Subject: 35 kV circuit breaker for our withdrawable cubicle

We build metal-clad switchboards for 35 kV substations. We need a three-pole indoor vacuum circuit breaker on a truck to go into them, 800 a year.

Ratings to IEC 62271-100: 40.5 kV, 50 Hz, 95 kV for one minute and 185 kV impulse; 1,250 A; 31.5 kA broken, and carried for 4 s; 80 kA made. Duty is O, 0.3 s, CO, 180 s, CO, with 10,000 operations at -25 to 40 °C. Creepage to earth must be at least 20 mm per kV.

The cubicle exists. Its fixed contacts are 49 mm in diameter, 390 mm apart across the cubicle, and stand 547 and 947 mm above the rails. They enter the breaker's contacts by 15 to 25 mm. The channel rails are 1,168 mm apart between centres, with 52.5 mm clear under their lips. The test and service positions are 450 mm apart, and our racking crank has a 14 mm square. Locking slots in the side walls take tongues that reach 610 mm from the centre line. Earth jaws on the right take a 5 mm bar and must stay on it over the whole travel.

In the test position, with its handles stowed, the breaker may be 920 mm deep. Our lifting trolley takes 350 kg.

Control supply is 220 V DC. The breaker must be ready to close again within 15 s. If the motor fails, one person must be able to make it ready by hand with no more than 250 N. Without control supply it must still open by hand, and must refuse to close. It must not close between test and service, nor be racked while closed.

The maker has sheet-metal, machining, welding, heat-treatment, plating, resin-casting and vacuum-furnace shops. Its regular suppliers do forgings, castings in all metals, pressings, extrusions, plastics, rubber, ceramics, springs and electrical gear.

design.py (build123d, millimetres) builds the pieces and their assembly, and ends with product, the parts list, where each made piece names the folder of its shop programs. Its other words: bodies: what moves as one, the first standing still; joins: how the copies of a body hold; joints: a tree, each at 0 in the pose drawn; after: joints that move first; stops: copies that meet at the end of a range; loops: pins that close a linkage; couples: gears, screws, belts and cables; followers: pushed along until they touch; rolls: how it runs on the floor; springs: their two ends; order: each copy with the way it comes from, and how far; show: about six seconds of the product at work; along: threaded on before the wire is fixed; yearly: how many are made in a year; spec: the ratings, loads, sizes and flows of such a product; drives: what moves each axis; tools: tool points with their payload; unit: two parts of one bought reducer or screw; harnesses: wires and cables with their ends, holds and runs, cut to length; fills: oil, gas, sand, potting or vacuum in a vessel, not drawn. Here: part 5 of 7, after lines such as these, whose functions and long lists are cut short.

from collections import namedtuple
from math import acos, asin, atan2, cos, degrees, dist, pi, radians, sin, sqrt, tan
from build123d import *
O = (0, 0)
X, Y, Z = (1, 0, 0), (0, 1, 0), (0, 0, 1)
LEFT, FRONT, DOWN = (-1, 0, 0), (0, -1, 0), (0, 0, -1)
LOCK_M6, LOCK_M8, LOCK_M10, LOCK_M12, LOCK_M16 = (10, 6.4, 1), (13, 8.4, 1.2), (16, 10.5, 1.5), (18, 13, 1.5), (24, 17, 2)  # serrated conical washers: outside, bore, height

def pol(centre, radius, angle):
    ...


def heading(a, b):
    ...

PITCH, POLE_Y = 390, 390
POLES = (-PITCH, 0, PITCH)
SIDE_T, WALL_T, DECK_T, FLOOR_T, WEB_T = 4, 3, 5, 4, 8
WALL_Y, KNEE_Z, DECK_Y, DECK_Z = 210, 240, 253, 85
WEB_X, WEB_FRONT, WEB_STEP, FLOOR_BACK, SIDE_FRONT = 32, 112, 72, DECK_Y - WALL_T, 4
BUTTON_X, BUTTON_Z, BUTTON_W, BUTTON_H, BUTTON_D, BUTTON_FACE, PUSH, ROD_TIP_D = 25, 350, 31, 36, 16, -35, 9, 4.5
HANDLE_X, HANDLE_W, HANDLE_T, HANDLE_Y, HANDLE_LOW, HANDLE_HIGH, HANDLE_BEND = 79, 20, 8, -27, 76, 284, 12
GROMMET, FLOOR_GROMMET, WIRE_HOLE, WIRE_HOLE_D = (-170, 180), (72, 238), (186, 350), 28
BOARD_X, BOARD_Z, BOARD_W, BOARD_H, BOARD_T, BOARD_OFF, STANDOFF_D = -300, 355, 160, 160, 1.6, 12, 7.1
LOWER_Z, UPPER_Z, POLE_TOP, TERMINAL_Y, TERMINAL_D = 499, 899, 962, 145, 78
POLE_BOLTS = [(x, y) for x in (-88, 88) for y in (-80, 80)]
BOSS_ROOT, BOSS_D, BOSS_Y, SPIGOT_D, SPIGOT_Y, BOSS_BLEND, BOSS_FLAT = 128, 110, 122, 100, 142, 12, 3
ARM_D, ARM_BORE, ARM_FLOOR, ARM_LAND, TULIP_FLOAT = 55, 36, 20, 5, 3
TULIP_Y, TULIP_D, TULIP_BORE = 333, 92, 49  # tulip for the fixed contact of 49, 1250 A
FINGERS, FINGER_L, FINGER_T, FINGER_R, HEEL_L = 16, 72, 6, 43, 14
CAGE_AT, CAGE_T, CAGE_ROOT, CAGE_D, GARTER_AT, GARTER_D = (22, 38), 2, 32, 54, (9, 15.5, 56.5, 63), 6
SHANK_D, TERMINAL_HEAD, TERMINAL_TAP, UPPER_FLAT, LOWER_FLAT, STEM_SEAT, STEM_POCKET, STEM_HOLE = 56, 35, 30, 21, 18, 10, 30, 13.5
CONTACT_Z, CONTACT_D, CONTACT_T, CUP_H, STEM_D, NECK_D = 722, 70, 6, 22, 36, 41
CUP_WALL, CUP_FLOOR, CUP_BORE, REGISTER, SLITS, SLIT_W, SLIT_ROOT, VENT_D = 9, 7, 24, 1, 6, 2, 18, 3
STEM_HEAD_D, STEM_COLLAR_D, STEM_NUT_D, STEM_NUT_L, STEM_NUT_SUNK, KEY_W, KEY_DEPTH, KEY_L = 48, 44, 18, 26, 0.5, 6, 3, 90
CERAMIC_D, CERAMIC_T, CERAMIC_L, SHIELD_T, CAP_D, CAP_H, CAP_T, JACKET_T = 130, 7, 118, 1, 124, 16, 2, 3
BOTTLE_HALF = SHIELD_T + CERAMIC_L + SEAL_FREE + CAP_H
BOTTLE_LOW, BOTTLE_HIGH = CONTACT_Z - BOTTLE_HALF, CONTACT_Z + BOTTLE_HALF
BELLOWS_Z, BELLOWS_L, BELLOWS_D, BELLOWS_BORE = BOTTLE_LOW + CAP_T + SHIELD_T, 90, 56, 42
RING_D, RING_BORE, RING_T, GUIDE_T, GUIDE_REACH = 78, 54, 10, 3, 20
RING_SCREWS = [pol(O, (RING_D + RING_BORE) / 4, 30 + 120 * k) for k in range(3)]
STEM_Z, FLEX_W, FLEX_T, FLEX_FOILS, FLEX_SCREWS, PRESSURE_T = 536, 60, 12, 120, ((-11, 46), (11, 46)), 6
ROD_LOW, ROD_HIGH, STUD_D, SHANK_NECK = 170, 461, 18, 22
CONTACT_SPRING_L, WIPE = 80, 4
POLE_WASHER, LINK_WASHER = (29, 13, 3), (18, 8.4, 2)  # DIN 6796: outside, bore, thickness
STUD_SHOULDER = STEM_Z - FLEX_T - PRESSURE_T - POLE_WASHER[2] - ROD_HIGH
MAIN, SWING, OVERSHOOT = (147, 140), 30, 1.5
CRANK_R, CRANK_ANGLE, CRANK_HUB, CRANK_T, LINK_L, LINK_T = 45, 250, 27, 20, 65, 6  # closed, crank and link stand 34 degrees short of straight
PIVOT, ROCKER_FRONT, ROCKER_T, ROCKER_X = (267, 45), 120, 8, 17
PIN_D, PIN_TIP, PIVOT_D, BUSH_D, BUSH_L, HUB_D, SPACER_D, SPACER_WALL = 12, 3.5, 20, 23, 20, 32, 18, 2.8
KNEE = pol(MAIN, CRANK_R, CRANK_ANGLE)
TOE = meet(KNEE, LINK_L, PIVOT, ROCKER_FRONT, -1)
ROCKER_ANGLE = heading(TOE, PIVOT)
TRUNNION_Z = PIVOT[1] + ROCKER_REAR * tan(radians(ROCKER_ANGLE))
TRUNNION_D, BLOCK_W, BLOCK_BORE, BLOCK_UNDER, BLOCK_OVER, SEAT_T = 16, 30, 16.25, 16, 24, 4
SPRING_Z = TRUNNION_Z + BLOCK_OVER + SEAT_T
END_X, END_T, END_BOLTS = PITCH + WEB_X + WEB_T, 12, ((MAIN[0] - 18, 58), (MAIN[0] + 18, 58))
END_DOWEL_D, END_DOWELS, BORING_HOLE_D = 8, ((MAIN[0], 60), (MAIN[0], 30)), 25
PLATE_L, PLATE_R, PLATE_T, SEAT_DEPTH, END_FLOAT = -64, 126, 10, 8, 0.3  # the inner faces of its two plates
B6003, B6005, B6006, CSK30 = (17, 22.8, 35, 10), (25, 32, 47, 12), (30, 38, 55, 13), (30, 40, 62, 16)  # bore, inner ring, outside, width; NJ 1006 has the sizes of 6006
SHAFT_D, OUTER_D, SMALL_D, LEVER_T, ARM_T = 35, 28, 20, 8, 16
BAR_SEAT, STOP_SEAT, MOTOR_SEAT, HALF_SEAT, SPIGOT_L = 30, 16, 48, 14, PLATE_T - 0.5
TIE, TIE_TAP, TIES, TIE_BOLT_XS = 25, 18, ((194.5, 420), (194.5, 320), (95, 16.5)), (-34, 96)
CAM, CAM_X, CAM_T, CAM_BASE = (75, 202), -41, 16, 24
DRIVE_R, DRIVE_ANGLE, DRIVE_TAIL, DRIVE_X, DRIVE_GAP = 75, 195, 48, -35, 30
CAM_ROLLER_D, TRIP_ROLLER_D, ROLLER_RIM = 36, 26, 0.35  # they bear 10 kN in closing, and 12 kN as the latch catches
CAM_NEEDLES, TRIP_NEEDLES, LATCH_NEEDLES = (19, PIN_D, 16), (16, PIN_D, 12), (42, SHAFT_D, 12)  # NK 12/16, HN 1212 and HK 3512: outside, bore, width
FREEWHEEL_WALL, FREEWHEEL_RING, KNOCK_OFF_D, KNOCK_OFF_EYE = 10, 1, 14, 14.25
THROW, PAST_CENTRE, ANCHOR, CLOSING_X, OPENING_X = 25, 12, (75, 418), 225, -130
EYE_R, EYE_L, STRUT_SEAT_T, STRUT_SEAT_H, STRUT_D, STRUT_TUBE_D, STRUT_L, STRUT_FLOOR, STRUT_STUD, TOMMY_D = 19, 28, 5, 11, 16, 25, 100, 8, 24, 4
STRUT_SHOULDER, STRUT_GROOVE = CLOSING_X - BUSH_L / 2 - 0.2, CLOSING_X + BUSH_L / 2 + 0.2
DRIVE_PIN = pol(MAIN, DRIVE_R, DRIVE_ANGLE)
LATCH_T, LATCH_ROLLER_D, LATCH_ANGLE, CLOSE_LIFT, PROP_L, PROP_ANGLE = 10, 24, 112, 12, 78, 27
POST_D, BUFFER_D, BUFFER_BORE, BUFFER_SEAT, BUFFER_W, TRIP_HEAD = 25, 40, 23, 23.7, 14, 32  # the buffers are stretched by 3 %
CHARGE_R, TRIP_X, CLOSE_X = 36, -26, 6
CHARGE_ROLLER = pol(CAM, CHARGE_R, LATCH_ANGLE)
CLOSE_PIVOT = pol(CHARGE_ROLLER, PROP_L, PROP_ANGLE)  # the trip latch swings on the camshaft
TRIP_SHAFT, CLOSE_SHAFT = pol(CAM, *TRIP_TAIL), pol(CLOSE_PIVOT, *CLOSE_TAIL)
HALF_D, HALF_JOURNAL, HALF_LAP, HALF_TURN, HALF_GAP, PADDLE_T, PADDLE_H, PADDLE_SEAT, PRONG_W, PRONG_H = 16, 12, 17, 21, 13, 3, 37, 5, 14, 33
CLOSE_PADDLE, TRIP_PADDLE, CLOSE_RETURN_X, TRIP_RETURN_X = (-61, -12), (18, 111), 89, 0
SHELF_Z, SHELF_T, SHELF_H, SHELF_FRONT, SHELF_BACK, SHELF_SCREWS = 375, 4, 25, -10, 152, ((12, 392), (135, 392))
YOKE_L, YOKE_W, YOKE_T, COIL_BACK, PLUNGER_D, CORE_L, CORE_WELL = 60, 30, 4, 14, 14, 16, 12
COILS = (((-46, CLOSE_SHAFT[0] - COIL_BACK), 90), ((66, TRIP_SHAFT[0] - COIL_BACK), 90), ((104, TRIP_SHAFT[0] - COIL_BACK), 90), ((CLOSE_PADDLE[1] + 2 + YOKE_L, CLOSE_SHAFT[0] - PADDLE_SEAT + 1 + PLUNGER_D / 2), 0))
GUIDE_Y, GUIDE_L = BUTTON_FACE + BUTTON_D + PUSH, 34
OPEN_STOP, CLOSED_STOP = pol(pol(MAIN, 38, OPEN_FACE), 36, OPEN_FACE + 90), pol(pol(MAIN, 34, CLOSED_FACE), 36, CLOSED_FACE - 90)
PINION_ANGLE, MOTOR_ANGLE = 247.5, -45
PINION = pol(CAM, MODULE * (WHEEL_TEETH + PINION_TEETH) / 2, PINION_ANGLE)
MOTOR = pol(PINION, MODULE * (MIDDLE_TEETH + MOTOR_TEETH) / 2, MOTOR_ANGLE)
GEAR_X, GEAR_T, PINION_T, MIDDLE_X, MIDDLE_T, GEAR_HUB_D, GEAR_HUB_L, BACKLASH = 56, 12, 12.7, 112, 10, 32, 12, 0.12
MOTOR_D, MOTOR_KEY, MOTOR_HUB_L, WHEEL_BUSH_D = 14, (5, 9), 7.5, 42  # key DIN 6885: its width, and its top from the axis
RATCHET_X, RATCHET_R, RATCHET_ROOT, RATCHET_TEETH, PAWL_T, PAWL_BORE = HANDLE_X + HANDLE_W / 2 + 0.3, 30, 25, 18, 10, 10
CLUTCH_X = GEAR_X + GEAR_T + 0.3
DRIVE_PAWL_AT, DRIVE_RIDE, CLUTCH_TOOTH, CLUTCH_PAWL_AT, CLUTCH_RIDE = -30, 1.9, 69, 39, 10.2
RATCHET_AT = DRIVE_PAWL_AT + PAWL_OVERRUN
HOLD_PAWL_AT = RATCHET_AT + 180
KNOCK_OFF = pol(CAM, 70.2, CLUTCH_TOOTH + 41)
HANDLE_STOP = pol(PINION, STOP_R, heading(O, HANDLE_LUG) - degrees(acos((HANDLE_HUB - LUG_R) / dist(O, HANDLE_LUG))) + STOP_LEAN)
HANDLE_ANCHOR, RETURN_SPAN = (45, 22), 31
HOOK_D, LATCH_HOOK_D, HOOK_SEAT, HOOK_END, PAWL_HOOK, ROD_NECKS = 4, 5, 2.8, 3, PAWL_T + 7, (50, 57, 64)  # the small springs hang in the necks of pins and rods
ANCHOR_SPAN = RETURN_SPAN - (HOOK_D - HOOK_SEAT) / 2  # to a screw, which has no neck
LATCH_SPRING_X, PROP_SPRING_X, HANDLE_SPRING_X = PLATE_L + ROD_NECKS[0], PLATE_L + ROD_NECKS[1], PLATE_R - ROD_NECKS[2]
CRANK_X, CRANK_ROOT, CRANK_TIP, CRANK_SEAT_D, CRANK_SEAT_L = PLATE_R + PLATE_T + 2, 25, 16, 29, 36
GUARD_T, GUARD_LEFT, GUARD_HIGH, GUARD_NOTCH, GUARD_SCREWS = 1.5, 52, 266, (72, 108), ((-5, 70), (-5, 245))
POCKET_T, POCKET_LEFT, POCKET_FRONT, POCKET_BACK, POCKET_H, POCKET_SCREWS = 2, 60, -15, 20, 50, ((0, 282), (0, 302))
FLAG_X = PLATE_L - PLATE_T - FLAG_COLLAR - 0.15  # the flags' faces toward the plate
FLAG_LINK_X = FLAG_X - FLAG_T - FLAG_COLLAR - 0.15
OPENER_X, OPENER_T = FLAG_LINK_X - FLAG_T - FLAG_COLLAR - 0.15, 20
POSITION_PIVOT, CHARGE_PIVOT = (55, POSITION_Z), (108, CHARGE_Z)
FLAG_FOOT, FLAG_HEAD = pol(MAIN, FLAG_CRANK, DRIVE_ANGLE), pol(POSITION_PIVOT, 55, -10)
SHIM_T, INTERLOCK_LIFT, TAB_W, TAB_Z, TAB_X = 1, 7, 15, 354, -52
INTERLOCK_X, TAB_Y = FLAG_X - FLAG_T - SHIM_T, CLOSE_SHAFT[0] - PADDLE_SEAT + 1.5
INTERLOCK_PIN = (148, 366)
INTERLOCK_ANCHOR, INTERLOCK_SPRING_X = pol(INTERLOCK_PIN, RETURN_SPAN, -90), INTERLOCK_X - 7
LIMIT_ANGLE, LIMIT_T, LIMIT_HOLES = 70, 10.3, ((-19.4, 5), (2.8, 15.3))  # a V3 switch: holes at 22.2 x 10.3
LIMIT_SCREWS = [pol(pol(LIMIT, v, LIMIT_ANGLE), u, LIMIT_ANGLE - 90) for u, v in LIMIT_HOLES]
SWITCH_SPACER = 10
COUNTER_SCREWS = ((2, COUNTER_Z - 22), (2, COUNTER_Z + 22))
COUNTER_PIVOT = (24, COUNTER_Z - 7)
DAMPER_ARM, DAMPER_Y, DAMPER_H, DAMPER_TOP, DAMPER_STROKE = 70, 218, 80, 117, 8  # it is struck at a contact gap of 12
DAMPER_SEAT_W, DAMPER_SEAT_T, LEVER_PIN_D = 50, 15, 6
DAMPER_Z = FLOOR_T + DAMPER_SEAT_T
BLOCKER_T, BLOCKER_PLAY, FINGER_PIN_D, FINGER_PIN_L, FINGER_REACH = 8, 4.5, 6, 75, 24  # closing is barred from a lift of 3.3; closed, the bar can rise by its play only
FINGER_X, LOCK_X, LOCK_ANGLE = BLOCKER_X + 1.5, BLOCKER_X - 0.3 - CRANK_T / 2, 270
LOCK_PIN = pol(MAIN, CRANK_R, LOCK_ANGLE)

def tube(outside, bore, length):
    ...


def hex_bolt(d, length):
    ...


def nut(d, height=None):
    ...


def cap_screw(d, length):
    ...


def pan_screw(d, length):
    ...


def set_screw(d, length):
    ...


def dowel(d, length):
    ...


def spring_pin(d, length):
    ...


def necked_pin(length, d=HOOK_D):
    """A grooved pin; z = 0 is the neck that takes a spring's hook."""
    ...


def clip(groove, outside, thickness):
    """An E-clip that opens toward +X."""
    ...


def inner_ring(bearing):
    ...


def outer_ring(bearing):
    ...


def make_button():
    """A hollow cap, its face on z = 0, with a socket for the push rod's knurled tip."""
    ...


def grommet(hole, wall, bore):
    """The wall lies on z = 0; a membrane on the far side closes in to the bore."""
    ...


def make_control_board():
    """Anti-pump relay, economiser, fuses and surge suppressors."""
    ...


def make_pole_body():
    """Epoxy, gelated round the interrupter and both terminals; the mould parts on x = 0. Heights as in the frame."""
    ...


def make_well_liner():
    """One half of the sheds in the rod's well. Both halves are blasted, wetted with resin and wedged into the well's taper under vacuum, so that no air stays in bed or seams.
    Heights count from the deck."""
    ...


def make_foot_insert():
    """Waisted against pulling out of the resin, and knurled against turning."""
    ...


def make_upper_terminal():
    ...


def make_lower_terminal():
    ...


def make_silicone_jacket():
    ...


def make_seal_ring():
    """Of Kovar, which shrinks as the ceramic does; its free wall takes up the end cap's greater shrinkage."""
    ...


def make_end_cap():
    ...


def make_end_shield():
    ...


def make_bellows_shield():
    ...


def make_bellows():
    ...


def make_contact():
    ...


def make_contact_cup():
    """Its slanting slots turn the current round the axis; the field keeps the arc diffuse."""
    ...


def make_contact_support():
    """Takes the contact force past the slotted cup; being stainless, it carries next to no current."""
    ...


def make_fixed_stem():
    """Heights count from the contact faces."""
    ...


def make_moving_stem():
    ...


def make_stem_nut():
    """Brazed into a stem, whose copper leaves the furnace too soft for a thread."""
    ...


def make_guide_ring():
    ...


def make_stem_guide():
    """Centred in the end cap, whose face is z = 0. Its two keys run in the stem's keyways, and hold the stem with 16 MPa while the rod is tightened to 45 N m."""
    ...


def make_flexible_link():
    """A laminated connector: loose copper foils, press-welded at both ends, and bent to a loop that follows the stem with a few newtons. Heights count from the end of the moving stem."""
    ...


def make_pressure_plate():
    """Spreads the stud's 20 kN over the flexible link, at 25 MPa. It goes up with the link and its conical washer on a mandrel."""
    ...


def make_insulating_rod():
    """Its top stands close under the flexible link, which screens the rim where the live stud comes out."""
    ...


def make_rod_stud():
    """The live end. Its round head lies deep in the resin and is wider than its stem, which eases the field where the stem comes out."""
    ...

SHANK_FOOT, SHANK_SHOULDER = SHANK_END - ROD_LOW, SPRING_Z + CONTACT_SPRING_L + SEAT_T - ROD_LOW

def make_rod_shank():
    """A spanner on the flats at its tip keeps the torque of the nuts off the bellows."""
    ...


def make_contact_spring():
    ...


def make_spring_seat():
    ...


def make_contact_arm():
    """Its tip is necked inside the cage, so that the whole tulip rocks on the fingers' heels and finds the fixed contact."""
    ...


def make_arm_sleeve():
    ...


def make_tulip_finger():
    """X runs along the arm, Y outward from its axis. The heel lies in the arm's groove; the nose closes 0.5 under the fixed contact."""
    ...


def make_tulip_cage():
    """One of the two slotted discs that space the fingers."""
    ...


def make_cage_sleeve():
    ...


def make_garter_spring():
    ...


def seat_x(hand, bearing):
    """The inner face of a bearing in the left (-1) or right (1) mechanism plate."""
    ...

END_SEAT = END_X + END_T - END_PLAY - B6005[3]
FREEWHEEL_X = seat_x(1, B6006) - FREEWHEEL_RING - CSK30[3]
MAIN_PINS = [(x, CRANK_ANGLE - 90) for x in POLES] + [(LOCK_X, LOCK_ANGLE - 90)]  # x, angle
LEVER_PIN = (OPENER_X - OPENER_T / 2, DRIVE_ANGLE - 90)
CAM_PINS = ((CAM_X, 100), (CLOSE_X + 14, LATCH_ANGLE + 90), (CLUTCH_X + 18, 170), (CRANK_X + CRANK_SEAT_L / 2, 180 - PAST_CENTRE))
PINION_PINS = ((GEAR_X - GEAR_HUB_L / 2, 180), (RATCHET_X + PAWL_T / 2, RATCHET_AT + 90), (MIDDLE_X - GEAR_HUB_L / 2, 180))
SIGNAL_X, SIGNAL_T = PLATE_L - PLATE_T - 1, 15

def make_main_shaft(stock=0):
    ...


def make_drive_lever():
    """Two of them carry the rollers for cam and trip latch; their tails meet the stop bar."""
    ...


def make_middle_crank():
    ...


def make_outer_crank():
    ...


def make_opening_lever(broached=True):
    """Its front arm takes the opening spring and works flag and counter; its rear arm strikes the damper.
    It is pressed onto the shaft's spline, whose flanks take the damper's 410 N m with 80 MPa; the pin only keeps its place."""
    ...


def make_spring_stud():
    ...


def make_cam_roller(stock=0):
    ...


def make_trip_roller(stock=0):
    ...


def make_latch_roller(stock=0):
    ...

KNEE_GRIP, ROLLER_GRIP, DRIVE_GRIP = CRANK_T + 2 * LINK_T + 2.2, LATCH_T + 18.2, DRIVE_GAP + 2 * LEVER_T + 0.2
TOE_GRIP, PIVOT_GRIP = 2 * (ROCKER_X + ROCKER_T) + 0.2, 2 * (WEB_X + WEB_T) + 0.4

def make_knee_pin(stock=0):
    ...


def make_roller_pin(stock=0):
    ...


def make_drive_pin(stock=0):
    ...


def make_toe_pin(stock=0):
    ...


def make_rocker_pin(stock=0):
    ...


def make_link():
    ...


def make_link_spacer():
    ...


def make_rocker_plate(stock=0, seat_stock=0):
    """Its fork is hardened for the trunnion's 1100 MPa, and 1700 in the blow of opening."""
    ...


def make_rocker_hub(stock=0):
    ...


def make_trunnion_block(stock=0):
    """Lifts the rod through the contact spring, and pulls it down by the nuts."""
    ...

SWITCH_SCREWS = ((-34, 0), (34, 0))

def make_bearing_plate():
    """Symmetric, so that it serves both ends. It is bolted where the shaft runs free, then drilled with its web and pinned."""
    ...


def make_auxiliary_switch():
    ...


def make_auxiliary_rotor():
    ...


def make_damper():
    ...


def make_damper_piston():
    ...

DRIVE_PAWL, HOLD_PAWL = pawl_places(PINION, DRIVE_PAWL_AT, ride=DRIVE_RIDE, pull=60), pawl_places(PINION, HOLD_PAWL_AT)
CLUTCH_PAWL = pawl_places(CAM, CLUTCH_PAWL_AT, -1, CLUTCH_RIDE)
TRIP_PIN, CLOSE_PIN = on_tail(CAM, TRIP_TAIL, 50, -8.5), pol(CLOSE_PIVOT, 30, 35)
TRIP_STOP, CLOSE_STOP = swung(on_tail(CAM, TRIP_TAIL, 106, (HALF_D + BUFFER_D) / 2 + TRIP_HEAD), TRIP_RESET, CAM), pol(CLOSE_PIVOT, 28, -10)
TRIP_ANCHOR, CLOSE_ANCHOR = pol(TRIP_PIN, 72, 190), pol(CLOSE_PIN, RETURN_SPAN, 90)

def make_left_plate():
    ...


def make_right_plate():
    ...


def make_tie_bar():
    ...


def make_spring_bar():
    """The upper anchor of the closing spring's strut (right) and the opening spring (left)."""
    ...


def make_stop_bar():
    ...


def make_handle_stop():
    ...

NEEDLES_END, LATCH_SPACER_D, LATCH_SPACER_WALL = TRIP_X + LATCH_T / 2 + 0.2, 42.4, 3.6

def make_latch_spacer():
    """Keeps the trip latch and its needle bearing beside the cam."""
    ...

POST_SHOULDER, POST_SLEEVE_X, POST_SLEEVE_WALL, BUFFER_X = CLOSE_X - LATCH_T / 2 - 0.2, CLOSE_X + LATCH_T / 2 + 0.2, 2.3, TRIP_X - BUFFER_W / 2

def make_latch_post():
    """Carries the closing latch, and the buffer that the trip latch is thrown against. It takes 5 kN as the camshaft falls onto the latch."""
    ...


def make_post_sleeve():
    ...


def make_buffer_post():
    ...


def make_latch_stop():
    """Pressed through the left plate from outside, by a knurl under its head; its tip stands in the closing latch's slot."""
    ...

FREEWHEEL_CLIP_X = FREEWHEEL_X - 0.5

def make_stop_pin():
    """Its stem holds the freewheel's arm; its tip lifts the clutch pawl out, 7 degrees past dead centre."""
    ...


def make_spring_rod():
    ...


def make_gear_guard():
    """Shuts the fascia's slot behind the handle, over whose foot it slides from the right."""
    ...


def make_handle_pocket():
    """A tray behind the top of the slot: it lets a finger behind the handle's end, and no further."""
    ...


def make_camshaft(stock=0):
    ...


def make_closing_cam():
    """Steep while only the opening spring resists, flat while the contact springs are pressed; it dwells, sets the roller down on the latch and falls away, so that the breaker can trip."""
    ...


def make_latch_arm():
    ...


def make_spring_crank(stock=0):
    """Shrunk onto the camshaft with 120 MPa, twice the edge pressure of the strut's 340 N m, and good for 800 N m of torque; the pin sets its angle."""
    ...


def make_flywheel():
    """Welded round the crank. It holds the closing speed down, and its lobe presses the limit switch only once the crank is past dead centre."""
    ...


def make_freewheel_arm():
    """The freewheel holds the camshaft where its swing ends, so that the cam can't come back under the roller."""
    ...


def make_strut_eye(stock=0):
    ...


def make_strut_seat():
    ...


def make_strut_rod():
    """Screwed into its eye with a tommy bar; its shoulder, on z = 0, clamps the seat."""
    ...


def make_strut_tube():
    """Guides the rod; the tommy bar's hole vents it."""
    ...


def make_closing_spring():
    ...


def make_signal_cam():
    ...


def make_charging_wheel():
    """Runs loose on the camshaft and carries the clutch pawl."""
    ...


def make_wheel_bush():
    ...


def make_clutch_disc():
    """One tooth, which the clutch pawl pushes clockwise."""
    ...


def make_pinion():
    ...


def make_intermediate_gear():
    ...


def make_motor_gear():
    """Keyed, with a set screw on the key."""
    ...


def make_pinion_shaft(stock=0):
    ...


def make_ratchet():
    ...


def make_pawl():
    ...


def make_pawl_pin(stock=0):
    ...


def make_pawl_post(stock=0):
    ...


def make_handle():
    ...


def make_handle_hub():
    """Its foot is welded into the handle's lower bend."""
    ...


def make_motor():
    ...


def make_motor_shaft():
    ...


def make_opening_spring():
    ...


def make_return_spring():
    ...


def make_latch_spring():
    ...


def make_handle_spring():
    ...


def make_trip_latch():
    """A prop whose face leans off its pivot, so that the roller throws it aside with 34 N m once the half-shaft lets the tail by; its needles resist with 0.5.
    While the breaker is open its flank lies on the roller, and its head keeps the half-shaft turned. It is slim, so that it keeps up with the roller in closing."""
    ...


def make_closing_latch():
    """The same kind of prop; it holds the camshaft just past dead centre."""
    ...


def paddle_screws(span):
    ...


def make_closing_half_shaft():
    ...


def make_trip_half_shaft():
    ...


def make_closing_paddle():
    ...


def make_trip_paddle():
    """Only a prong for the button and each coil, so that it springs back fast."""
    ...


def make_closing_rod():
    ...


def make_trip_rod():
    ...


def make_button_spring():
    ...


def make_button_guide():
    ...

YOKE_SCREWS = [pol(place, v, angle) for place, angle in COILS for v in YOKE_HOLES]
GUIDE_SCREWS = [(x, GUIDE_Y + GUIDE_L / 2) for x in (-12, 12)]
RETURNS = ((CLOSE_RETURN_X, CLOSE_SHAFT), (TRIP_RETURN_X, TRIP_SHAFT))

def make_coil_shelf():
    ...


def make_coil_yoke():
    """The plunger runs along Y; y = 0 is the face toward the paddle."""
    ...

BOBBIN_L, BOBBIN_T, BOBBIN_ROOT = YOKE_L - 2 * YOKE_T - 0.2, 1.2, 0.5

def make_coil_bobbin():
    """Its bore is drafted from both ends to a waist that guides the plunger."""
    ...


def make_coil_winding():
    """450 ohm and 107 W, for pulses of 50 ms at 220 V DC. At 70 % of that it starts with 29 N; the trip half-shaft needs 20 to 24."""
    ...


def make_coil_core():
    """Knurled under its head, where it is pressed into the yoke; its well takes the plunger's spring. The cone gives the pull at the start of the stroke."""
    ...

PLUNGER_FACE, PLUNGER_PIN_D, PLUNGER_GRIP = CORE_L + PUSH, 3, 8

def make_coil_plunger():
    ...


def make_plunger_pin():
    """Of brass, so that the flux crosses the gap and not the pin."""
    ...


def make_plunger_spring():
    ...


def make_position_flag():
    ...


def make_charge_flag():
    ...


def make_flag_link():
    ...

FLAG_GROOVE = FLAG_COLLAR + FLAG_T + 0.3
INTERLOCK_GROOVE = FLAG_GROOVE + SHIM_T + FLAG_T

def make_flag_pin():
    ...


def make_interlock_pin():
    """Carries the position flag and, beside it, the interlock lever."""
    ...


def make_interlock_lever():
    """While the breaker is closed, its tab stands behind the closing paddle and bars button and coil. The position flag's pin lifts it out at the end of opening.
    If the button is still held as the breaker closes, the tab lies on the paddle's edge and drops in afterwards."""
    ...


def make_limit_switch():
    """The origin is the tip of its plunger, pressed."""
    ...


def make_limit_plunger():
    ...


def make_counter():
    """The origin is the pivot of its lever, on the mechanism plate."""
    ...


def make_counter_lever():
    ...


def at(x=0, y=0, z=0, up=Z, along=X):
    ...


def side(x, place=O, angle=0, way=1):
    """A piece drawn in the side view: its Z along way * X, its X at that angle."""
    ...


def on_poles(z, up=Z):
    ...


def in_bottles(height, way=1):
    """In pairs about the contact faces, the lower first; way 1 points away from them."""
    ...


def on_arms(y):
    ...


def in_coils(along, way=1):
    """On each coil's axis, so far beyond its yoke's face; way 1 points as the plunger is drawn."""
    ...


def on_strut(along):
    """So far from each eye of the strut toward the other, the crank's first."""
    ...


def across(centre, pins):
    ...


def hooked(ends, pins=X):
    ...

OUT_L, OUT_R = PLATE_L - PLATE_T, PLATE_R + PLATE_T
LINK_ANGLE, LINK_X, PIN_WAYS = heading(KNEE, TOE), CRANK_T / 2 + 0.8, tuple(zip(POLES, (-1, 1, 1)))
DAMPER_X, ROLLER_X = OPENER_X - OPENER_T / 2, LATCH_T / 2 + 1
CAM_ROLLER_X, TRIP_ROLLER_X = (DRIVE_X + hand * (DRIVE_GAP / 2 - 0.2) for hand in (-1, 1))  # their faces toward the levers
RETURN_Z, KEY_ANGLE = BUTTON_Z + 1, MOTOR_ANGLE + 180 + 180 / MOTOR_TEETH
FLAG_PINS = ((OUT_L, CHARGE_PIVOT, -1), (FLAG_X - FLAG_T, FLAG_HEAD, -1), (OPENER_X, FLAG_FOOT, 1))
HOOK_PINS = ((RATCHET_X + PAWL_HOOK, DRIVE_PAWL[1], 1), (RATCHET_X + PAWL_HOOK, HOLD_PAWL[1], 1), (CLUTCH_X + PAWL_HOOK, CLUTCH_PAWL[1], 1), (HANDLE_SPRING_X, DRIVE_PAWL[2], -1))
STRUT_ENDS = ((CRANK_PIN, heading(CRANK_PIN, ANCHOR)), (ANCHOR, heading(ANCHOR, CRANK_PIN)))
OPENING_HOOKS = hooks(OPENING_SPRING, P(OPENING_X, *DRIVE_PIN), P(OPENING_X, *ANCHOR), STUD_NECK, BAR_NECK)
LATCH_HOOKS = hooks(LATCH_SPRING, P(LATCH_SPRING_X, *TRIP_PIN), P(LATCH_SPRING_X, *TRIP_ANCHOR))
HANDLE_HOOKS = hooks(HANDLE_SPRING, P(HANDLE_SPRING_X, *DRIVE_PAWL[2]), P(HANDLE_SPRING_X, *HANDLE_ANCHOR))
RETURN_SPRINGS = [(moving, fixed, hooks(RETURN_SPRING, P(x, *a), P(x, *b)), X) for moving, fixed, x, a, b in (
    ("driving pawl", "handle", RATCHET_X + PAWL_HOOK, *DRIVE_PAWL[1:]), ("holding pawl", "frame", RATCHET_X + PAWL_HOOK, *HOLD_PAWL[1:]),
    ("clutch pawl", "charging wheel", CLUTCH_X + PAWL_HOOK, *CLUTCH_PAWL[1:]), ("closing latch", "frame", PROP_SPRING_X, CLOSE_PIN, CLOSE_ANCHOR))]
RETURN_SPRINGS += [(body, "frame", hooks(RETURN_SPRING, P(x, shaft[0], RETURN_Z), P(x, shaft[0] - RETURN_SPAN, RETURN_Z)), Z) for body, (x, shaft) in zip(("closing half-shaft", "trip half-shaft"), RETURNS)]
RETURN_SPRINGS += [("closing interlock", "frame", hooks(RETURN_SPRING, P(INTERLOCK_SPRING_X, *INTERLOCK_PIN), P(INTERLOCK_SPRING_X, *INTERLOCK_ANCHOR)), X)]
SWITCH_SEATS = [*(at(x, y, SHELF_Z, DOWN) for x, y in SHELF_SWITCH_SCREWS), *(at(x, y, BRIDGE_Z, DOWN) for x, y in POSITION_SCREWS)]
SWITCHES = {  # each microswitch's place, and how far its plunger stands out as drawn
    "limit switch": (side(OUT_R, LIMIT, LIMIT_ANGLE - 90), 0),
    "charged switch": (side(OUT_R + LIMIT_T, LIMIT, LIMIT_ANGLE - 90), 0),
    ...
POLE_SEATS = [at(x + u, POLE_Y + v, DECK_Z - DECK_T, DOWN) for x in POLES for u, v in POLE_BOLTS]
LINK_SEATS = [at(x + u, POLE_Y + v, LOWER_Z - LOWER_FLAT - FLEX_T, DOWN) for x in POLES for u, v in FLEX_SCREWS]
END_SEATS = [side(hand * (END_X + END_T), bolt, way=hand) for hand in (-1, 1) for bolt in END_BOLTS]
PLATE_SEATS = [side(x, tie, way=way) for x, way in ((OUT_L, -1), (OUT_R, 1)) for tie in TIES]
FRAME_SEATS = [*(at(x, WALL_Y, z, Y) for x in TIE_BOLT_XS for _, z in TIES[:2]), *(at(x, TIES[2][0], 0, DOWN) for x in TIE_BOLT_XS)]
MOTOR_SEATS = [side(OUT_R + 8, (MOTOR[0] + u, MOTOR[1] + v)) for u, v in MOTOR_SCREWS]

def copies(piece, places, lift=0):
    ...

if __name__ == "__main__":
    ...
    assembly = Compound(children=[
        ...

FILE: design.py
        *copies(make_seal_ring(), in_bottles(SHIELD_T + CERAMIC_L)),  # Seal ring
        *copies(make_end_cap(), in_bottles(BOTTLE_HALF, -1)),  # End cap
        *copies(make_end_shield(), in_bottles(BOTTLE_HALF - CAP_T, -1)),  # End shield
        *copies(make_contact(), in_bottles(0)),  # Contact
        *copies(make_contact_cup(), in_bottles(CONTACT_T)),  # Contact cup
        *copies(make_contact_support(), in_bottles(CONTACT_T + REGISTER)),  # Contact support
        *copies(make_fixed_stem(), on_poles(CONTACT_Z)),  # Fixed stem
        *copies(make_moving_stem(), on_poles(STEM_Z)),  # Moving stem
        *copies(make_stem_nut(), [at(x, POLE_Y, z, up) for x in POLES for z, up in ((STEM_Z, Z), (UPPER_Z - UPPER_FLAT, DOWN))], STEM_NUT_SUNK),  # Stem nut
        *copies(make_bellows(), on_poles(BELLOWS_Z)),  # Bellows
        *copies(make_bellows_shield(), on_poles(BELLOWS_Z + BELLOWS_L + SHIELD_T, DOWN)),  # Bellows shield
        *copies(tube(80, 68, 0.5), on_poles(BOTTLE_HIGH - CAP_T - SHIELD_T, DOWN)),  # Getter
        *copies(make_guide_ring(), on_poles(BOTTLE_LOW - RING_T)),  # Guide ring
        *copies(make_stem_guide(), on_poles(BOTTLE_LOW)),  # Stem guide
        *copies(pan_screw(4, 8), [at(x + u, POLE_Y + v, BOTTLE_LOW - RING_T - GUIDE_T, DOWN) for x in POLES for u, v in RING_SCREWS]),  # Ring screw
        # poles
        *copies(make_silicone_jacket(), on_poles(CONTACT_Z)),  # Silicone jacket
        *copies(make_upper_terminal(), on_poles(UPPER_Z)),  # Upper terminal
        *copies(tube(*POLE_WASHER), on_poles(UPPER_Z + STEM_SEAT)),  # Stem washer
        *copies(cap_screw(12, 55), on_poles(UPPER_Z + STEM_SEAT + POLE_WASHER[2])),  # Stem screw
        *copies(make_lower_terminal(), on_poles(LOWER_Z)),  # Lower terminal
        *copies(make_foot_insert(), [at(x + u, POLE_Y + v, DECK_Z) for x in POLES for u, v in POLE_BOLTS]),  # Foot insert
        *copies(make_pole_body(), on_poles(0)),  # Pole body
        *copies(make_well_liner(), [at(x, POLE_Y, DECK_Z, along=way) for x in POLES for way in (FRONT, Y)]),  # Well liner
        *copies(make_flexible_link(), on_poles(STEM_Z)),  # Flexible link
        *copies(tube(*LINK_WASHER), LINK_SEATS),  # Link washer
        *copies(cap_screw(8, 30), LINK_SEATS, LINK_WASHER[2]),  # Link screw
        *copies(make_insulating_rod(), on_poles(ROD_LOW)),  # Insulating rod
        *copies(make_rod_stud(), on_poles(ROD_HIGH)),  # Rod stud
        *copies(tube(*POLE_WASHER), on_poles(ROD_HIGH + STUD_SHOULDER)),  # Stud washer
        *copies(make_pressure_plate(), on_poles(STEM_Z - FLEX_T - PRESSURE_T)),  # Pressure plate
        *copies(make_rod_shank(), on_poles(ROD_LOW)),  # Rod shank
        *copies(make_contact_spring(), on_poles(SPRING_Z)),  # Contact spring
        *copies(make_spring_seat(), [*on_poles(SPRING_Z - SEAT_T), *on_poles(ROD_LOW + SHANK_SHOULDER, DOWN)]),  # Spring seat
        *copies(nut(16, 8), [at(x, POLE_Y, TRUNNION_Z - BLOCK_UNDER - WIPE - drop, along=Y) for x in POLES for drop in (8, 16)]),  # Wipe nut
        *copies(tube(*POLE_WASHER), POLE_SEATS),  # Pole washer
        *copies(hex_bolt(12, 25), POLE_SEATS, POLE_WASHER[2]),  # Pole bolt
        # arms
        *copies(make_contact_arm(), on_arms(TERMINAL_Y)),  # Contact arm
        *copies(tube(*LOCK_M16), on_arms(TERMINAL_Y + ARM_FLOOR)),  # Arm washer
        *copies(cap_screw(16, 45), on_arms(TERMINAL_Y + ARM_FLOOR + LOCK_M16[2])),  # Arm screw
        *copies(make_arm_sleeve(), on_arms(BOSS_Y)),  # Arm sleeve
        *copies(make_tulip_cage(), [place * Pos(0, 0, s) for place in on_arms(TULIP_Y) for s in CAGE_AT]),  # Tulip cage
        *copies(make_cage_sleeve(), on_arms(TULIP_Y + CAGE_AT[0] + CAGE_T)),  # Cage sleeve
        *copies(make_tulip_finger(), [place * Rot(0, 0, k * 360 / FINGERS) * Plane(O, x_dir=Z, z_dir=Y).location for place in on_arms(TULIP_Y) for k in range(FINGERS)]),  # Tulip finger
        *copies(make_garter_spring(), [place * Pos(0, 0, s) for place in on_arms(TULIP_Y) for s in GARTER_AT]),  # Garter spring
        # rockers and links
        *copies(make_rocker_hub(), [side(x, PIVOT) for x in POLES]),  # Rocker hub
        *copies(tube(BUSH_D, PIVOT_D, BUSH_L), [side(x + hand * (WEB_X - 1), PIVOT, way=-hand) for x in POLES for hand in (-1, 1)]),  # Rocker bush
        *copies(make_rocker_plate(), [side(x + u, PIVOT, ROCKER_ANGLE) for x in POLES for u in (-ROCKER_X - ROCKER_T, ROCKER_X)]),  # Rocker plate
        *copies(make_rocker_pin(), [side(x - way * (WEB_X + WEB_T), PIVOT, way=way) for x, way in PIN_WAYS]),  # Rocker pin
        *copies(clip(12, 23, 1.3), [side(x + way * (PIVOT_GRIP - WEB_X - WEB_T + 0.02), PIVOT, 90, way) for x, way in PIN_WAYS]),  # Rocker clip
        *copies(make_trunnion_block(), on_poles(TRUNNION_Z)),  # Trunnion block
        *copies(make_link(), [side(x + u, KNEE, LINK_ANGLE) for x in POLES for u in (-LINK_X - LINK_T, LINK_X)]),  # Link
        *copies(make_link_spacer(), [side(x - LINK_X, TOE) for x in POLES]),  # Link spacer
        *copies(make_toe_pin(), [side(x - ROCKER_X - ROCKER_T, TOE) for x in POLES]),  # Toe pin
        *copies(clip(9, 18.5, 1.1), [side(x - ROCKER_X - ROCKER_T + TOE_GRIP + 0.02, TOE) for x in POLES]),  # Toe clip
        *copies(make_knee_pin(), [side(x - way * KNEE_GRIP / 2, KNEE, way=way) for x, way in PIN_WAYS]),  # Knee pin
        *copies(clip(9, 18.5, 1.1), [side(x + way * (KNEE_GRIP / 2 + 0.02), KNEE, way=way) for x, way in PIN_WAYS]),  # Knee clip
        # main shaft
        side(0, MAIN) * make_main_shaft(),  # Main shaft-1
        *copies(make_drive_lever(), [side(DRIVE_X + u, MAIN, DRIVE_ANGLE) for u in (-DRIVE_GAP / 2 - LEVER_T, DRIVE_GAP / 2)]),  # Drive lever
        *copies(make_middle_crank(), [side(0, MAIN, CRANK_ANGLE), side(LOCK_X, MAIN, LOCK_ANGLE)]),  # Middle crank
        side(LOCK_X + BLOCKER_T / 2, LOCK_PIN, 90) * spring_pin(PIN_D, CRANK_T + BLOCKER_T),  # Lock dowel-1
        *copies(make_outer_crank(), [side(x, MAIN, CRANK_ANGLE) for x in (-PITCH, PITCH)]),  # Outer crank
        side(OPENER_X - OPENER_T, MAIN, DRIVE_ANGLE) * make_opening_lever(),  # Opening lever-1
        side(OPENER_X - OPENER_T, DRIVE_PIN, way=-1) * make_spring_stud(),  # Spring stud-1
        *copies(spring_pin(8, 50), across(MAIN, MAIN_PINS)),  # Crank dowel
        *copies(spring_pin(LEVER_PIN_D, 50), across(MAIN, [LEVER_PIN])),  # Opening dowel
        side(CAM_ROLLER_X, DRIVE_PIN) * make_cam_roller(),  # Cam roller-1
        side(CAM_ROLLER_X + ROLLER_RIM, DRIVE_PIN) * tube(*CAM_NEEDLES),  # Cam needle bearing-1
        side(TRIP_ROLLER_X, DRIVE_PIN, way=-1) * make_trip_roller(),  # Trip roller-1
        side(TRIP_ROLLER_X - ROLLER_RIM, DRIVE_PIN, way=-1) * tube(*TRIP_NEEDLES),  # Trip needle bearing-1
        side(DRIVE_X - DRIVE_GRIP / 2, DRIVE_PIN) * make_drive_pin(),  # Drive pin-1
        side(CLOSE_X - ROLLER_X + 0.2, CHARGE_ROLLER) * make_latch_roller(),  # Latch roller-1
        side(CLOSE_X - ROLLER_X, CHARGE_ROLLER) * make_roller_pin(),  # Roller pin-1
        *copies(clip(9, 18.5, 1.1), [side(DRIVE_X + DRIVE_GRIP / 2 + 0.02, DRIVE_PIN), side(CLOSE_X - ROLLER_X + ROLLER_GRIP + 0.02, CHARGE_ROLLER, -90)]),  # Roller clip
        *copies(make_bearing_plate(), [side(-END_X, MAIN, 180, -1), side(END_X, MAIN)]),  # Bearing plate
        *copies(inner_ring(B6005), [side(hand * END_SEAT, MAIN, way=hand) for hand in (-1, 1)]),  # End bearing inner
        *copies(outer_ring(B6005), [side(hand * END_SEAT, MAIN, way=hand) for hand in (-1, 1)]),  # End bearing outer
        *copies(tube(*LINK_WASHER), END_SEATS),  # Bearing plate washer
        *copies(hex_bolt(8, 25), END_SEATS, LINK_WASHER[2]),  # Bearing plate bolt
        *copies(spring_pin(END_DOWEL_D, WEB_T + END_T), [side(hand * (END_X + (END_T - WEB_T) / 2), place) for hand in (-1, 1) for place in END_DOWELS]),  # Bearing plate dowel
        side(-END_X - END_T, MAIN, 180, -1) * make_auxiliary_switch(),  # Auxiliary switch-1
        side(-END_X - END_T, MAIN, 180, -1) * make_auxiliary_rotor(),  # Auxiliary rotor-1
        *copies(cap_screw(5, 12), [side(-END_X - END_T - 4, (MAIN[0] + u, MAIN[1] + v), way=-1) for u, v in SWITCH_SCREWS]),  # Auxiliary screw
        at(DAMPER_X, DAMPER_Y, DAMPER_Z) * make_damper(),  # Damper-1
        at(DAMPER_X, DAMPER_Y, DAMPER_Z) * make_damper_piston(),  # Damper piston-1
        at(DAMPER_X, DAMPER_Y, 0, DOWN) * tube(*LOCK_M10),  # Damper washer-1
        at(DAMPER_X, DAMPER_Y, -LOCK_M10[2], DOWN) * hex_bolt(10, 35),  # Damper bolt-1
        hooked(OPENING_HOOKS) * make_opening_spring(),  # Opening spring-1
        # mechanism frame
        side(OUT_L) * make_left_plate(),  # Left plate-1
        side(PLATE_R) * make_right_plate(),  # Right plate-1
        *copies(make_tie_bar(), [side(PLATE_L, tie, angle) for tie, angle in zip(TIES, (0, 0, 90))]),  # Tie bar
        *copies(tube(*LOCK_M10), PLATE_SEATS),  # Plate washer
        *copies(hex_bolt(10, 25), PLATE_SEATS, LOCK_M10[2]),  # Plate bolt
        *copies(tube(*LOCK_M10), FRAME_SEATS),  # Mechanism washer
        *copies(hex_bolt(10, 20), FRAME_SEATS, LOCK_M10[2]),  # Mechanism bolt
        side(0, ANCHOR) * make_spring_bar(),  # Spring bar-1
        side(0, OPEN_STOP) * make_stop_bar(),  # Stop bar-1
        side(OUT_L, CLOSED_STOP) * dowel(12, 24),  # Stop dowel-1
        side(0, CLOSE_PIVOT) * make_latch_post(),  # Latch post-1
        side(POST_SLEEVE_X, CLOSE_PIVOT) * make_post_sleeve(),  # Post sleeve-1
        side(OUT_L, CLOSE_STOP) * make_latch_stop(),  # Latch stop-1
        side(PLATE_L, TRIP_STOP) * make_buffer_post(),  # Buffer post-1
        *copies(tube(BUFFER_D, BUFFER_BORE, BUFFER_W), [side(BUFFER_X, place) for place in (TRIP_STOP, CLOSE_PIVOT)]),  # Latch buffer
        side(PLATE_R, KNOCK_OFF, way=-1) * make_stop_pin(),  # Stop pin-1
        side(FREEWHEEL_CLIP_X - 0.02, KNOCK_OFF, way=-1) * clip(12, 23, 1.3),  # Freewheel clip-1
        side(0, HANDLE_STOP) * make_handle_stop(),  # Handle stop-1
        *copies(make_spring_rod(), [side(PLATE_L, TRIP_ANCHOR), side(PLATE_L, CLOSE_ANCHOR), side(PLATE_R, HANDLE_ANCHOR, way=-1)]),  # Spring rod
        *copies(grommet(WIRE_HOLE_D, PLATE_T, 22), [side(PLATE_L, WIRE_HOLE, way=-1), side(PLATE_R, WIRE_HOLE)]),  # Plate grommet
        at() * make_gear_guard(),  # Gear guard-1
        *copies(pan_screw(5, 10), [side(OUT_R + GUARD_T, place) for place in GUARD_SCREWS]),  # Guard screw
        at() * make_handle_pocket(),  # Handle pocket-1
        *copies(hex_bolt(5, 10), [side(PLATE_R - POCKET_T, place, way=-1) for place in POCKET_SCREWS]),  # Pocket screw
        *copies(inner_ring(B6006), [side(seat_x(hand, B6006), MAIN, way=hand) for hand in (-1, 1)]),  # Shaft bearing inner
        *copies(inner_ring(B6006), [side(seat_x(hand, B6006), CAM, way=hand) for hand in (-1, 1)]),  # Camshaft bearing inner
        *copies(outer_ring(B6006), [side(seat_x(hand, B6006), MAIN, way=hand) for hand in (-1, 1)]),  # Shaft bearing outer
        *copies(outer_ring(B6006), [side(seat_x(hand, B6006), CAM, way=hand) for hand in (-1, 1)]),  # Camshaft bearing outer
        *copies(inner_ring(B6003), [side(seat_x(hand, B6003), PINION, way=hand) for hand in (-1, 1)]),  # Pinion bearing inner
        *copies(outer_ring(B6003), [side(seat_x(hand, B6003), PINION, way=hand) for hand in (-1, 1)]),  # Pinion bearing outer
        # camshaft
        side(0, CAM) * make_camshaft(),  # Camshaft-1
        side(CAM_X, CAM) * make_closing_cam(),  # Closing cam-1
        side(CLOSE_X + ROLLER_X, CAM, LATCH_ANGLE) * make_latch_arm(),  # Latch arm-1
        side(CLUTCH_X, CAM, CLUTCH_TOOTH) * make_clutch_disc(),  # Clutch disc-1
        side(CRANK_X, CAM, 90 - PAST_CENTRE) * make_spring_crank(),  # Spring crank-1
        side(CRANK_X + 0.5, CAM, 90 - PAST_CENTRE) * make_flywheel(),  # Flywheel-1
        side(FREEWHEEL_X, CAM) * inner_ring(CSK30),  # Freewheel bearing inner-1
        side(FREEWHEEL_X, CAM) * outer_ring(CSK30),  # Freewheel bearing outer-1
        side(FREEWHEEL_X, CAM, heading(CAM, KNOCK_OFF)) * make_freewheel_arm(),  # Freewheel arm-1
        side(FREEWHEEL_X + CSK30[3], CAM) * tube(37, 30.2, FREEWHEEL_RING),  # Freewheel washer-1
        *copies(spring_pin(8, 45), across(CAM, CAM_PINS)),  # Cam dowel
        side(SIGNAL_X - SIGNAL_T, CAM) * make_signal_cam(),  # Signal cam-1
        *copies(make_strut_eye(), [side(CLOSING_X, *end) for end in STRUT_ENDS]),  # Strut eye
        *copies(tube(BUSH_D, SMALL_D, BUSH_L), [side(CLOSING_X - BUSH_L / 2, eye) for eye, _ in STRUT_ENDS]),  # Strut bush
        *copies(make_strut_seat(), on_strut(EYE_L)),  # Strut seat
        on_strut(EYE_L + STRUT_SEAT_H)[0] * make_strut_rod(),  # Strut rod-1
        on_strut(EYE_L + STRUT_SEAT_H)[1] * make_strut_tube(),  # Strut tube-1
        on_strut(EYE_L + STRUT_SEAT_T)[0] * make_closing_spring(),  # Closing spring-1
        *copies(clip(12, 23, 1.3), [side(STRUT_GROOVE + 0.02, eye) for eye, _ in STRUT_ENDS]),  # Strut clip
        # charging gear
        side(GEAR_X, CAM) * make_charging_wheel(),  # Charging wheel-1
        side(GEAR_X, CAM) * make_wheel_bush(),  # Wheel bush-1
        side(0, PINION) * make_pinion_shaft(),  # Pinion shaft-1
        side(GEAR_X, PINION, PINION_ANGLE - 180) * make_pinion(),  # Pinion-1
        side(RATCHET_X, PINION, RATCHET_AT) * make_ratchet(),  # Ratchet-1
        side(MIDDLE_X, PINION, MOTOR_ANGLE) * make_intermediate_gear(),  # Intermediate gear-1
        *copies(spring_pin(5, 30), [*across(PINION, PINION_PINS), at(SIGNAL_X - SIGNAL_T + 6, *CAM, Y)]),  # Hub dowel
        side(MIDDLE_X, MOTOR, KEY_ANGLE) * make_motor_gear(),  # Motor gear-1
        at(MIDDLE_X + GEAR_T + MOTOR_HUB_L / 2, *pol(MOTOR, MOTOR_KEY[1] + 6, KEY_ANGLE), (0, *pol(O, 1, KEY_ANGLE))) * set_screw(4, 6),  # Gear screw-1
        side(OUT_R, MOTOR) * make_motor(),  # Motor-1
        side(OUT_R, MOTOR, KEY_ANGLE) * make_motor_shaft(),  # Motor shaft-1
        *copies(tube(*LOCK_M6), MOTOR_SEATS),  # Motor washer
        *copies(cap_screw(6, 16), MOTOR_SEATS, LOCK_M6[2]),  # Motor screw
        side(HANDLE_X, PINION) * make_handle(),  # Handle-1
        side(HANDLE_X, PINION) * make_handle_hub(),  # Handle hub-1
        side(HANDLE_X - HANDLE_W / 2, PINION) * tube(BUSH_D, SMALL_D, HANDLE_W),  # Handle bush-1
        side(RATCHET_X + PAWL_HOOK, DRIVE_PAWL[2]) * necked_pin(30),  # Handle dowel-1
        side(RATCHET_X + PAWL_HOOK, HOLD_PAWL[2], way=-1) * necked_pin(30),  # Plate dowel-1
        hooked(HANDLE_HOOKS) * make_handle_spring(),  # Handle spring-1
        *copies(make_pawl(), [side(RATCHET_X, DRIVE_PAWL[0], DRIVE_PAWL_AT - DRIVE_RIDE), side(RATCHET_X, HOLD_PAWL[0], HOLD_PAWL_AT), side(CLUTCH_X + PAWL_T, CLUTCH_PAWL[0], CLUTCH_PAWL_AT + CLUTCH_RIDE, -1)]),  # Pawl
        *copies(make_pawl_pin(), [side(RATCHET_X - 0.3, DRIVE_PAWL[0]), side(CLUTCH_X - 0.3, CLUTCH_PAWL[0])]),  # Pawl pin
        side(PLATE_R, HOLD_PAWL[0], way=-1) * make_pawl_post(),  # Pawl post-1
        side(RATCHET_X - 0.22, HOLD_PAWL[0], way=-1) * clip(7, 14, 0.9),  # Pawl clip-1
        *copies(necked_pin(20), [side(x, place, way=way) for x, place, way in HOOK_PINS]),  # Hook dowel
        side(CLUTCH_X + PAWL_HOOK, CLUTCH_PAWL[2]) * necked_pin(30),  # Wheel dowel-1
        *copies(make_return_spring(), [hooked(ends, pins) for _, _, ends, pins in RETURN_SPRINGS]),  # Return spring
        # latches and releases
        side(TRIP_X, CAM) * make_trip_latch(),  # Trip latch-1

        side(NEEDLES_END, CAM, way=-1) * tube(*LATCH_NEEDLES),  # Latch needle bearing-1
        side(NEEDLES_END + 0.2, CAM) * make_latch_spacer(),  # Latch spacer-1
        hooked(LATCH_HOOKS) * make_latch_spring(),  # Latch spring-1
        side(CLOSE_X, CLOSE_PIVOT) * make_closing_latch(),  # Closing latch-1
        *copies(necked_pin(20, LATCH_HOOK_D), [side(LATCH_SPRING_X, TRIP_PIN), side(PROP_SPRING_X, CLOSE_PIN, way=-1)]),  # Latch hook dowel
        side(0, CLOSE_SHAFT) * make_closing_half_shaft(),  # Closing half shaft-1
        side(0, TRIP_SHAFT) * make_trip_half_shaft(),  # Trip half shaft-1
        at(0, CLOSE_SHAFT[0] - PADDLE_SEAT, CLOSE_SHAFT[1], FRONT) * make_closing_paddle(),  # Closing paddle-1
        at(0, TRIP_SHAFT[0] - PADDLE_SEAT, TRIP_SHAFT[1], FRONT) * make_trip_paddle(),  # Trip paddle-1
        *copies(pan_screw(5, 10), [at(x, y - PADDLE_SEAT - PADDLE_T, z, FRONT) for (y, z), span in ((CLOSE_SHAFT, CLOSE_PADDLE), (TRIP_SHAFT, TRIP_PADDLE)) for x in paddle_screws(span)]),  # Paddle screw
        *copies(tube(HALF_SEAT, HALF_JOURNAL, PLATE_T), [side(x, shaft) for x in (OUT_L, PLATE_R) for shaft in (CLOSE_SHAFT, TRIP_SHAFT)]),  # Half shaft bush
        *copies(necked_pin(35), [at(x, shaft[0], RETURN_Z) for x, shaft in RETURNS]),  # Return dowel
        *copies(pan_screw(4, 35), [at(x, shaft[0] - ANCHOR_SPAN, SHELF_Z + SHELF_T) for x, shaft in RETURNS]),  # Anchor screw
        *copies(nut(4, 5), [at(x, shaft[0] - ANCHOR_SPAN, RETURN_Z - 0.5, DOWN) for x, shaft in RETURNS]),  # Anchor nut
        at(0, 0, SHELF_Z) * make_coil_shelf(),  # Coil shelf-1
        *copies(cap_screw(4, 16), [side(x, place, way=way) for x, way in ((OUT_L, -1), (OUT_R, 1)) for place in SHELF_SCREWS]),  # Shelf screw
        *copies(make_coil_yoke(), [at(*place, BUTTON_Z, along=pol(O, 1, angle - 90)) for place, angle in COILS]),  # Coil yoke
        *copies(make_coil_bobbin(), in_coils((BOBBIN_L - YOKE_L) / 2, -1)),  # Coil bobbin
        *copies(make_coil_winding(), in_coils((BOBBIN_L - YOKE_L) / 2 - BOBBIN_T, -1)),  # Coil winding
        *copies(make_coil_core(), in_coils(0)),  # Coil core
        *copies(make_coil_plunger(), in_coils(-PLUNGER_FACE)),  # Coil plunger
        *copies(make_plunger_pin(), in_coils(-PLUNGER_FACE)),  # Plunger pin
        *copies(make_plunger_spring(), in_coils(-PLUNGER_FACE)),  # Plunger spring
        *copies(clip(3.2, 7, 0.6), in_coils(2.02)),  # Plunger clip
        *copies(hex_bolt(4, 8), [at(x, y, SHELF_Z + SHELF_T) for x, y in YOKE_SCREWS]),  # Yoke screw
        at(0, GUIDE_Y, BUTTON_Z) * make_button_guide(),  # Button guide-1
        *copies(pan_screw(4, 12), [at(x, y, SHELF_Z + SHELF_T) for x, y in GUIDE_SCREWS]),  # Guide screw
        at(-BUTTON_X, 0, BUTTON_Z, Y) * make_closing_rod(),  # Closing rod-1
        at(BUTTON_X, 0, BUTTON_Z, Y) * make_trip_rod(),  # Trip rod-1
        at(-BUTTON_X, BUTTON_FACE, BUTTON_Z, Y) * make_button(),  # Close button-1
        at(BUTTON_X, BUTTON_FACE, BUTTON_Z, Y) * make_button(),  # Open button-1
        *copies(make_button_spring(), [at(x, BUTTON_FACE + BUTTON_D - 2, BUTTON_Z, Y) for x in (-BUTTON_X, BUTTON_X)]),  # Button spring
        *copies(clip(5, 11, 0.7), [at(x, GUIDE_Y + GUIDE_L + 0.02, BUTTON_Z, Y, Z) for x in (-BUTTON_X, BUTTON_X)]),  # Rod clip
        # indicators and closing interlock
        side(FLAG_X, POSITION_PIVOT) * make_position_flag(),  # Position flag-1
        side(FLAG_X, CHARGE_PIVOT) * make_charge_flag(),  # Charge flag-1
        side(FLAG_LINK_X, FLAG_FOOT, heading(FLAG_FOOT, FLAG_HEAD)) * make_flag_link(),  # Flag link-1
        *copies(make_flag_pin(), [side(x, place, way=way) for x, place, way in FLAG_PINS]),  # Flag pin
        *copies(clip(6, 12, 0.7), [side(x + way * (FLAG_GROOVE + 0.02), place, way=way) for x, place, way in FLAG_PINS]),  # Flag clip
        side(OUT_L, POSITION_PIVOT, way=-1) * make_interlock_pin(),  # Interlock pin-1
        side(INTERLOCK_X, POSITION_PIVOT) * tube(14, 8, SHIM_T),  # Interlock washer-1
        side(INTERLOCK_X, POSITION_PIVOT) * make_interlock_lever(),  # Interlock lever-1
        side(OUT_L - INTERLOCK_GROOVE - 0.02, POSITION_PIVOT, way=-1) * clip(6, 12, 0.7),  # Interlock clip-1
        side(INTERLOCK_SPRING_X, INTERLOCK_PIN, way=-1) * necked_pin(12),  # Lever dowel-1
        side(INTERLOCK_SPRING_X, INTERLOCK_ANCHOR, way=-1) * necked_pin(25, LATCH_HOOK_D),  # Anchor dowel-1
        *copies(make_limit_switch(), [place for place, _ in SWITCHES.values()]),  # Limit switch
        *copies(make_limit_plunger(), [place * Plane((0, -out, LIMIT_T / 2), z_dir=Y).location for place, out in SWITCHES.values()]),  # Limit plunger
        *copies(cap_screw(3, 25), [*(side(OUT_R + 2 * LIMIT_T, place) for place in LIMIT_SCREWS), *(seat * Pos(Z=SWITCH_SPACER + LIMIT_T) for seat in SWITCH_SEATS[4:])]),  # Limit screw
        *copies(cap_screw(3, 16), SWITCH_SEATS[2:4], LIMIT_T),  # Latch switch screw
        *copies(tube(6, 3.2, SWITCH_SPACER), SWITCH_SEATS[4:]),  # Switch spacer
        *copies(tube(6, 3.2, 2 * SWITCH_SPACER), SWITCH_SEATS[:2]),  # Lockout spacer
        *copies(cap_screw(3, 35), SWITCH_SEATS[:2], 2 * SWITCH_SPACER + LIMIT_T),  # Lockout screw
        side(OUT_L, COUNTER_PIVOT) * make_counter(),  # Counter-1
        side(OUT_L, COUNTER_PIVOT, -20) * make_counter_lever(),  # Counter lever-1
        *copies(pan_screw(4, 10), [side(OUT_L - 2, place, way=-1) for place in COUNTER_SCREWS]),  # Counter screw
        # board, roof and front
        at(BOARD_X, WALL_Y - WALL_T - BOARD_OFF, BOARD_Z, FRONT) * make_control_board(),  # Control board-1
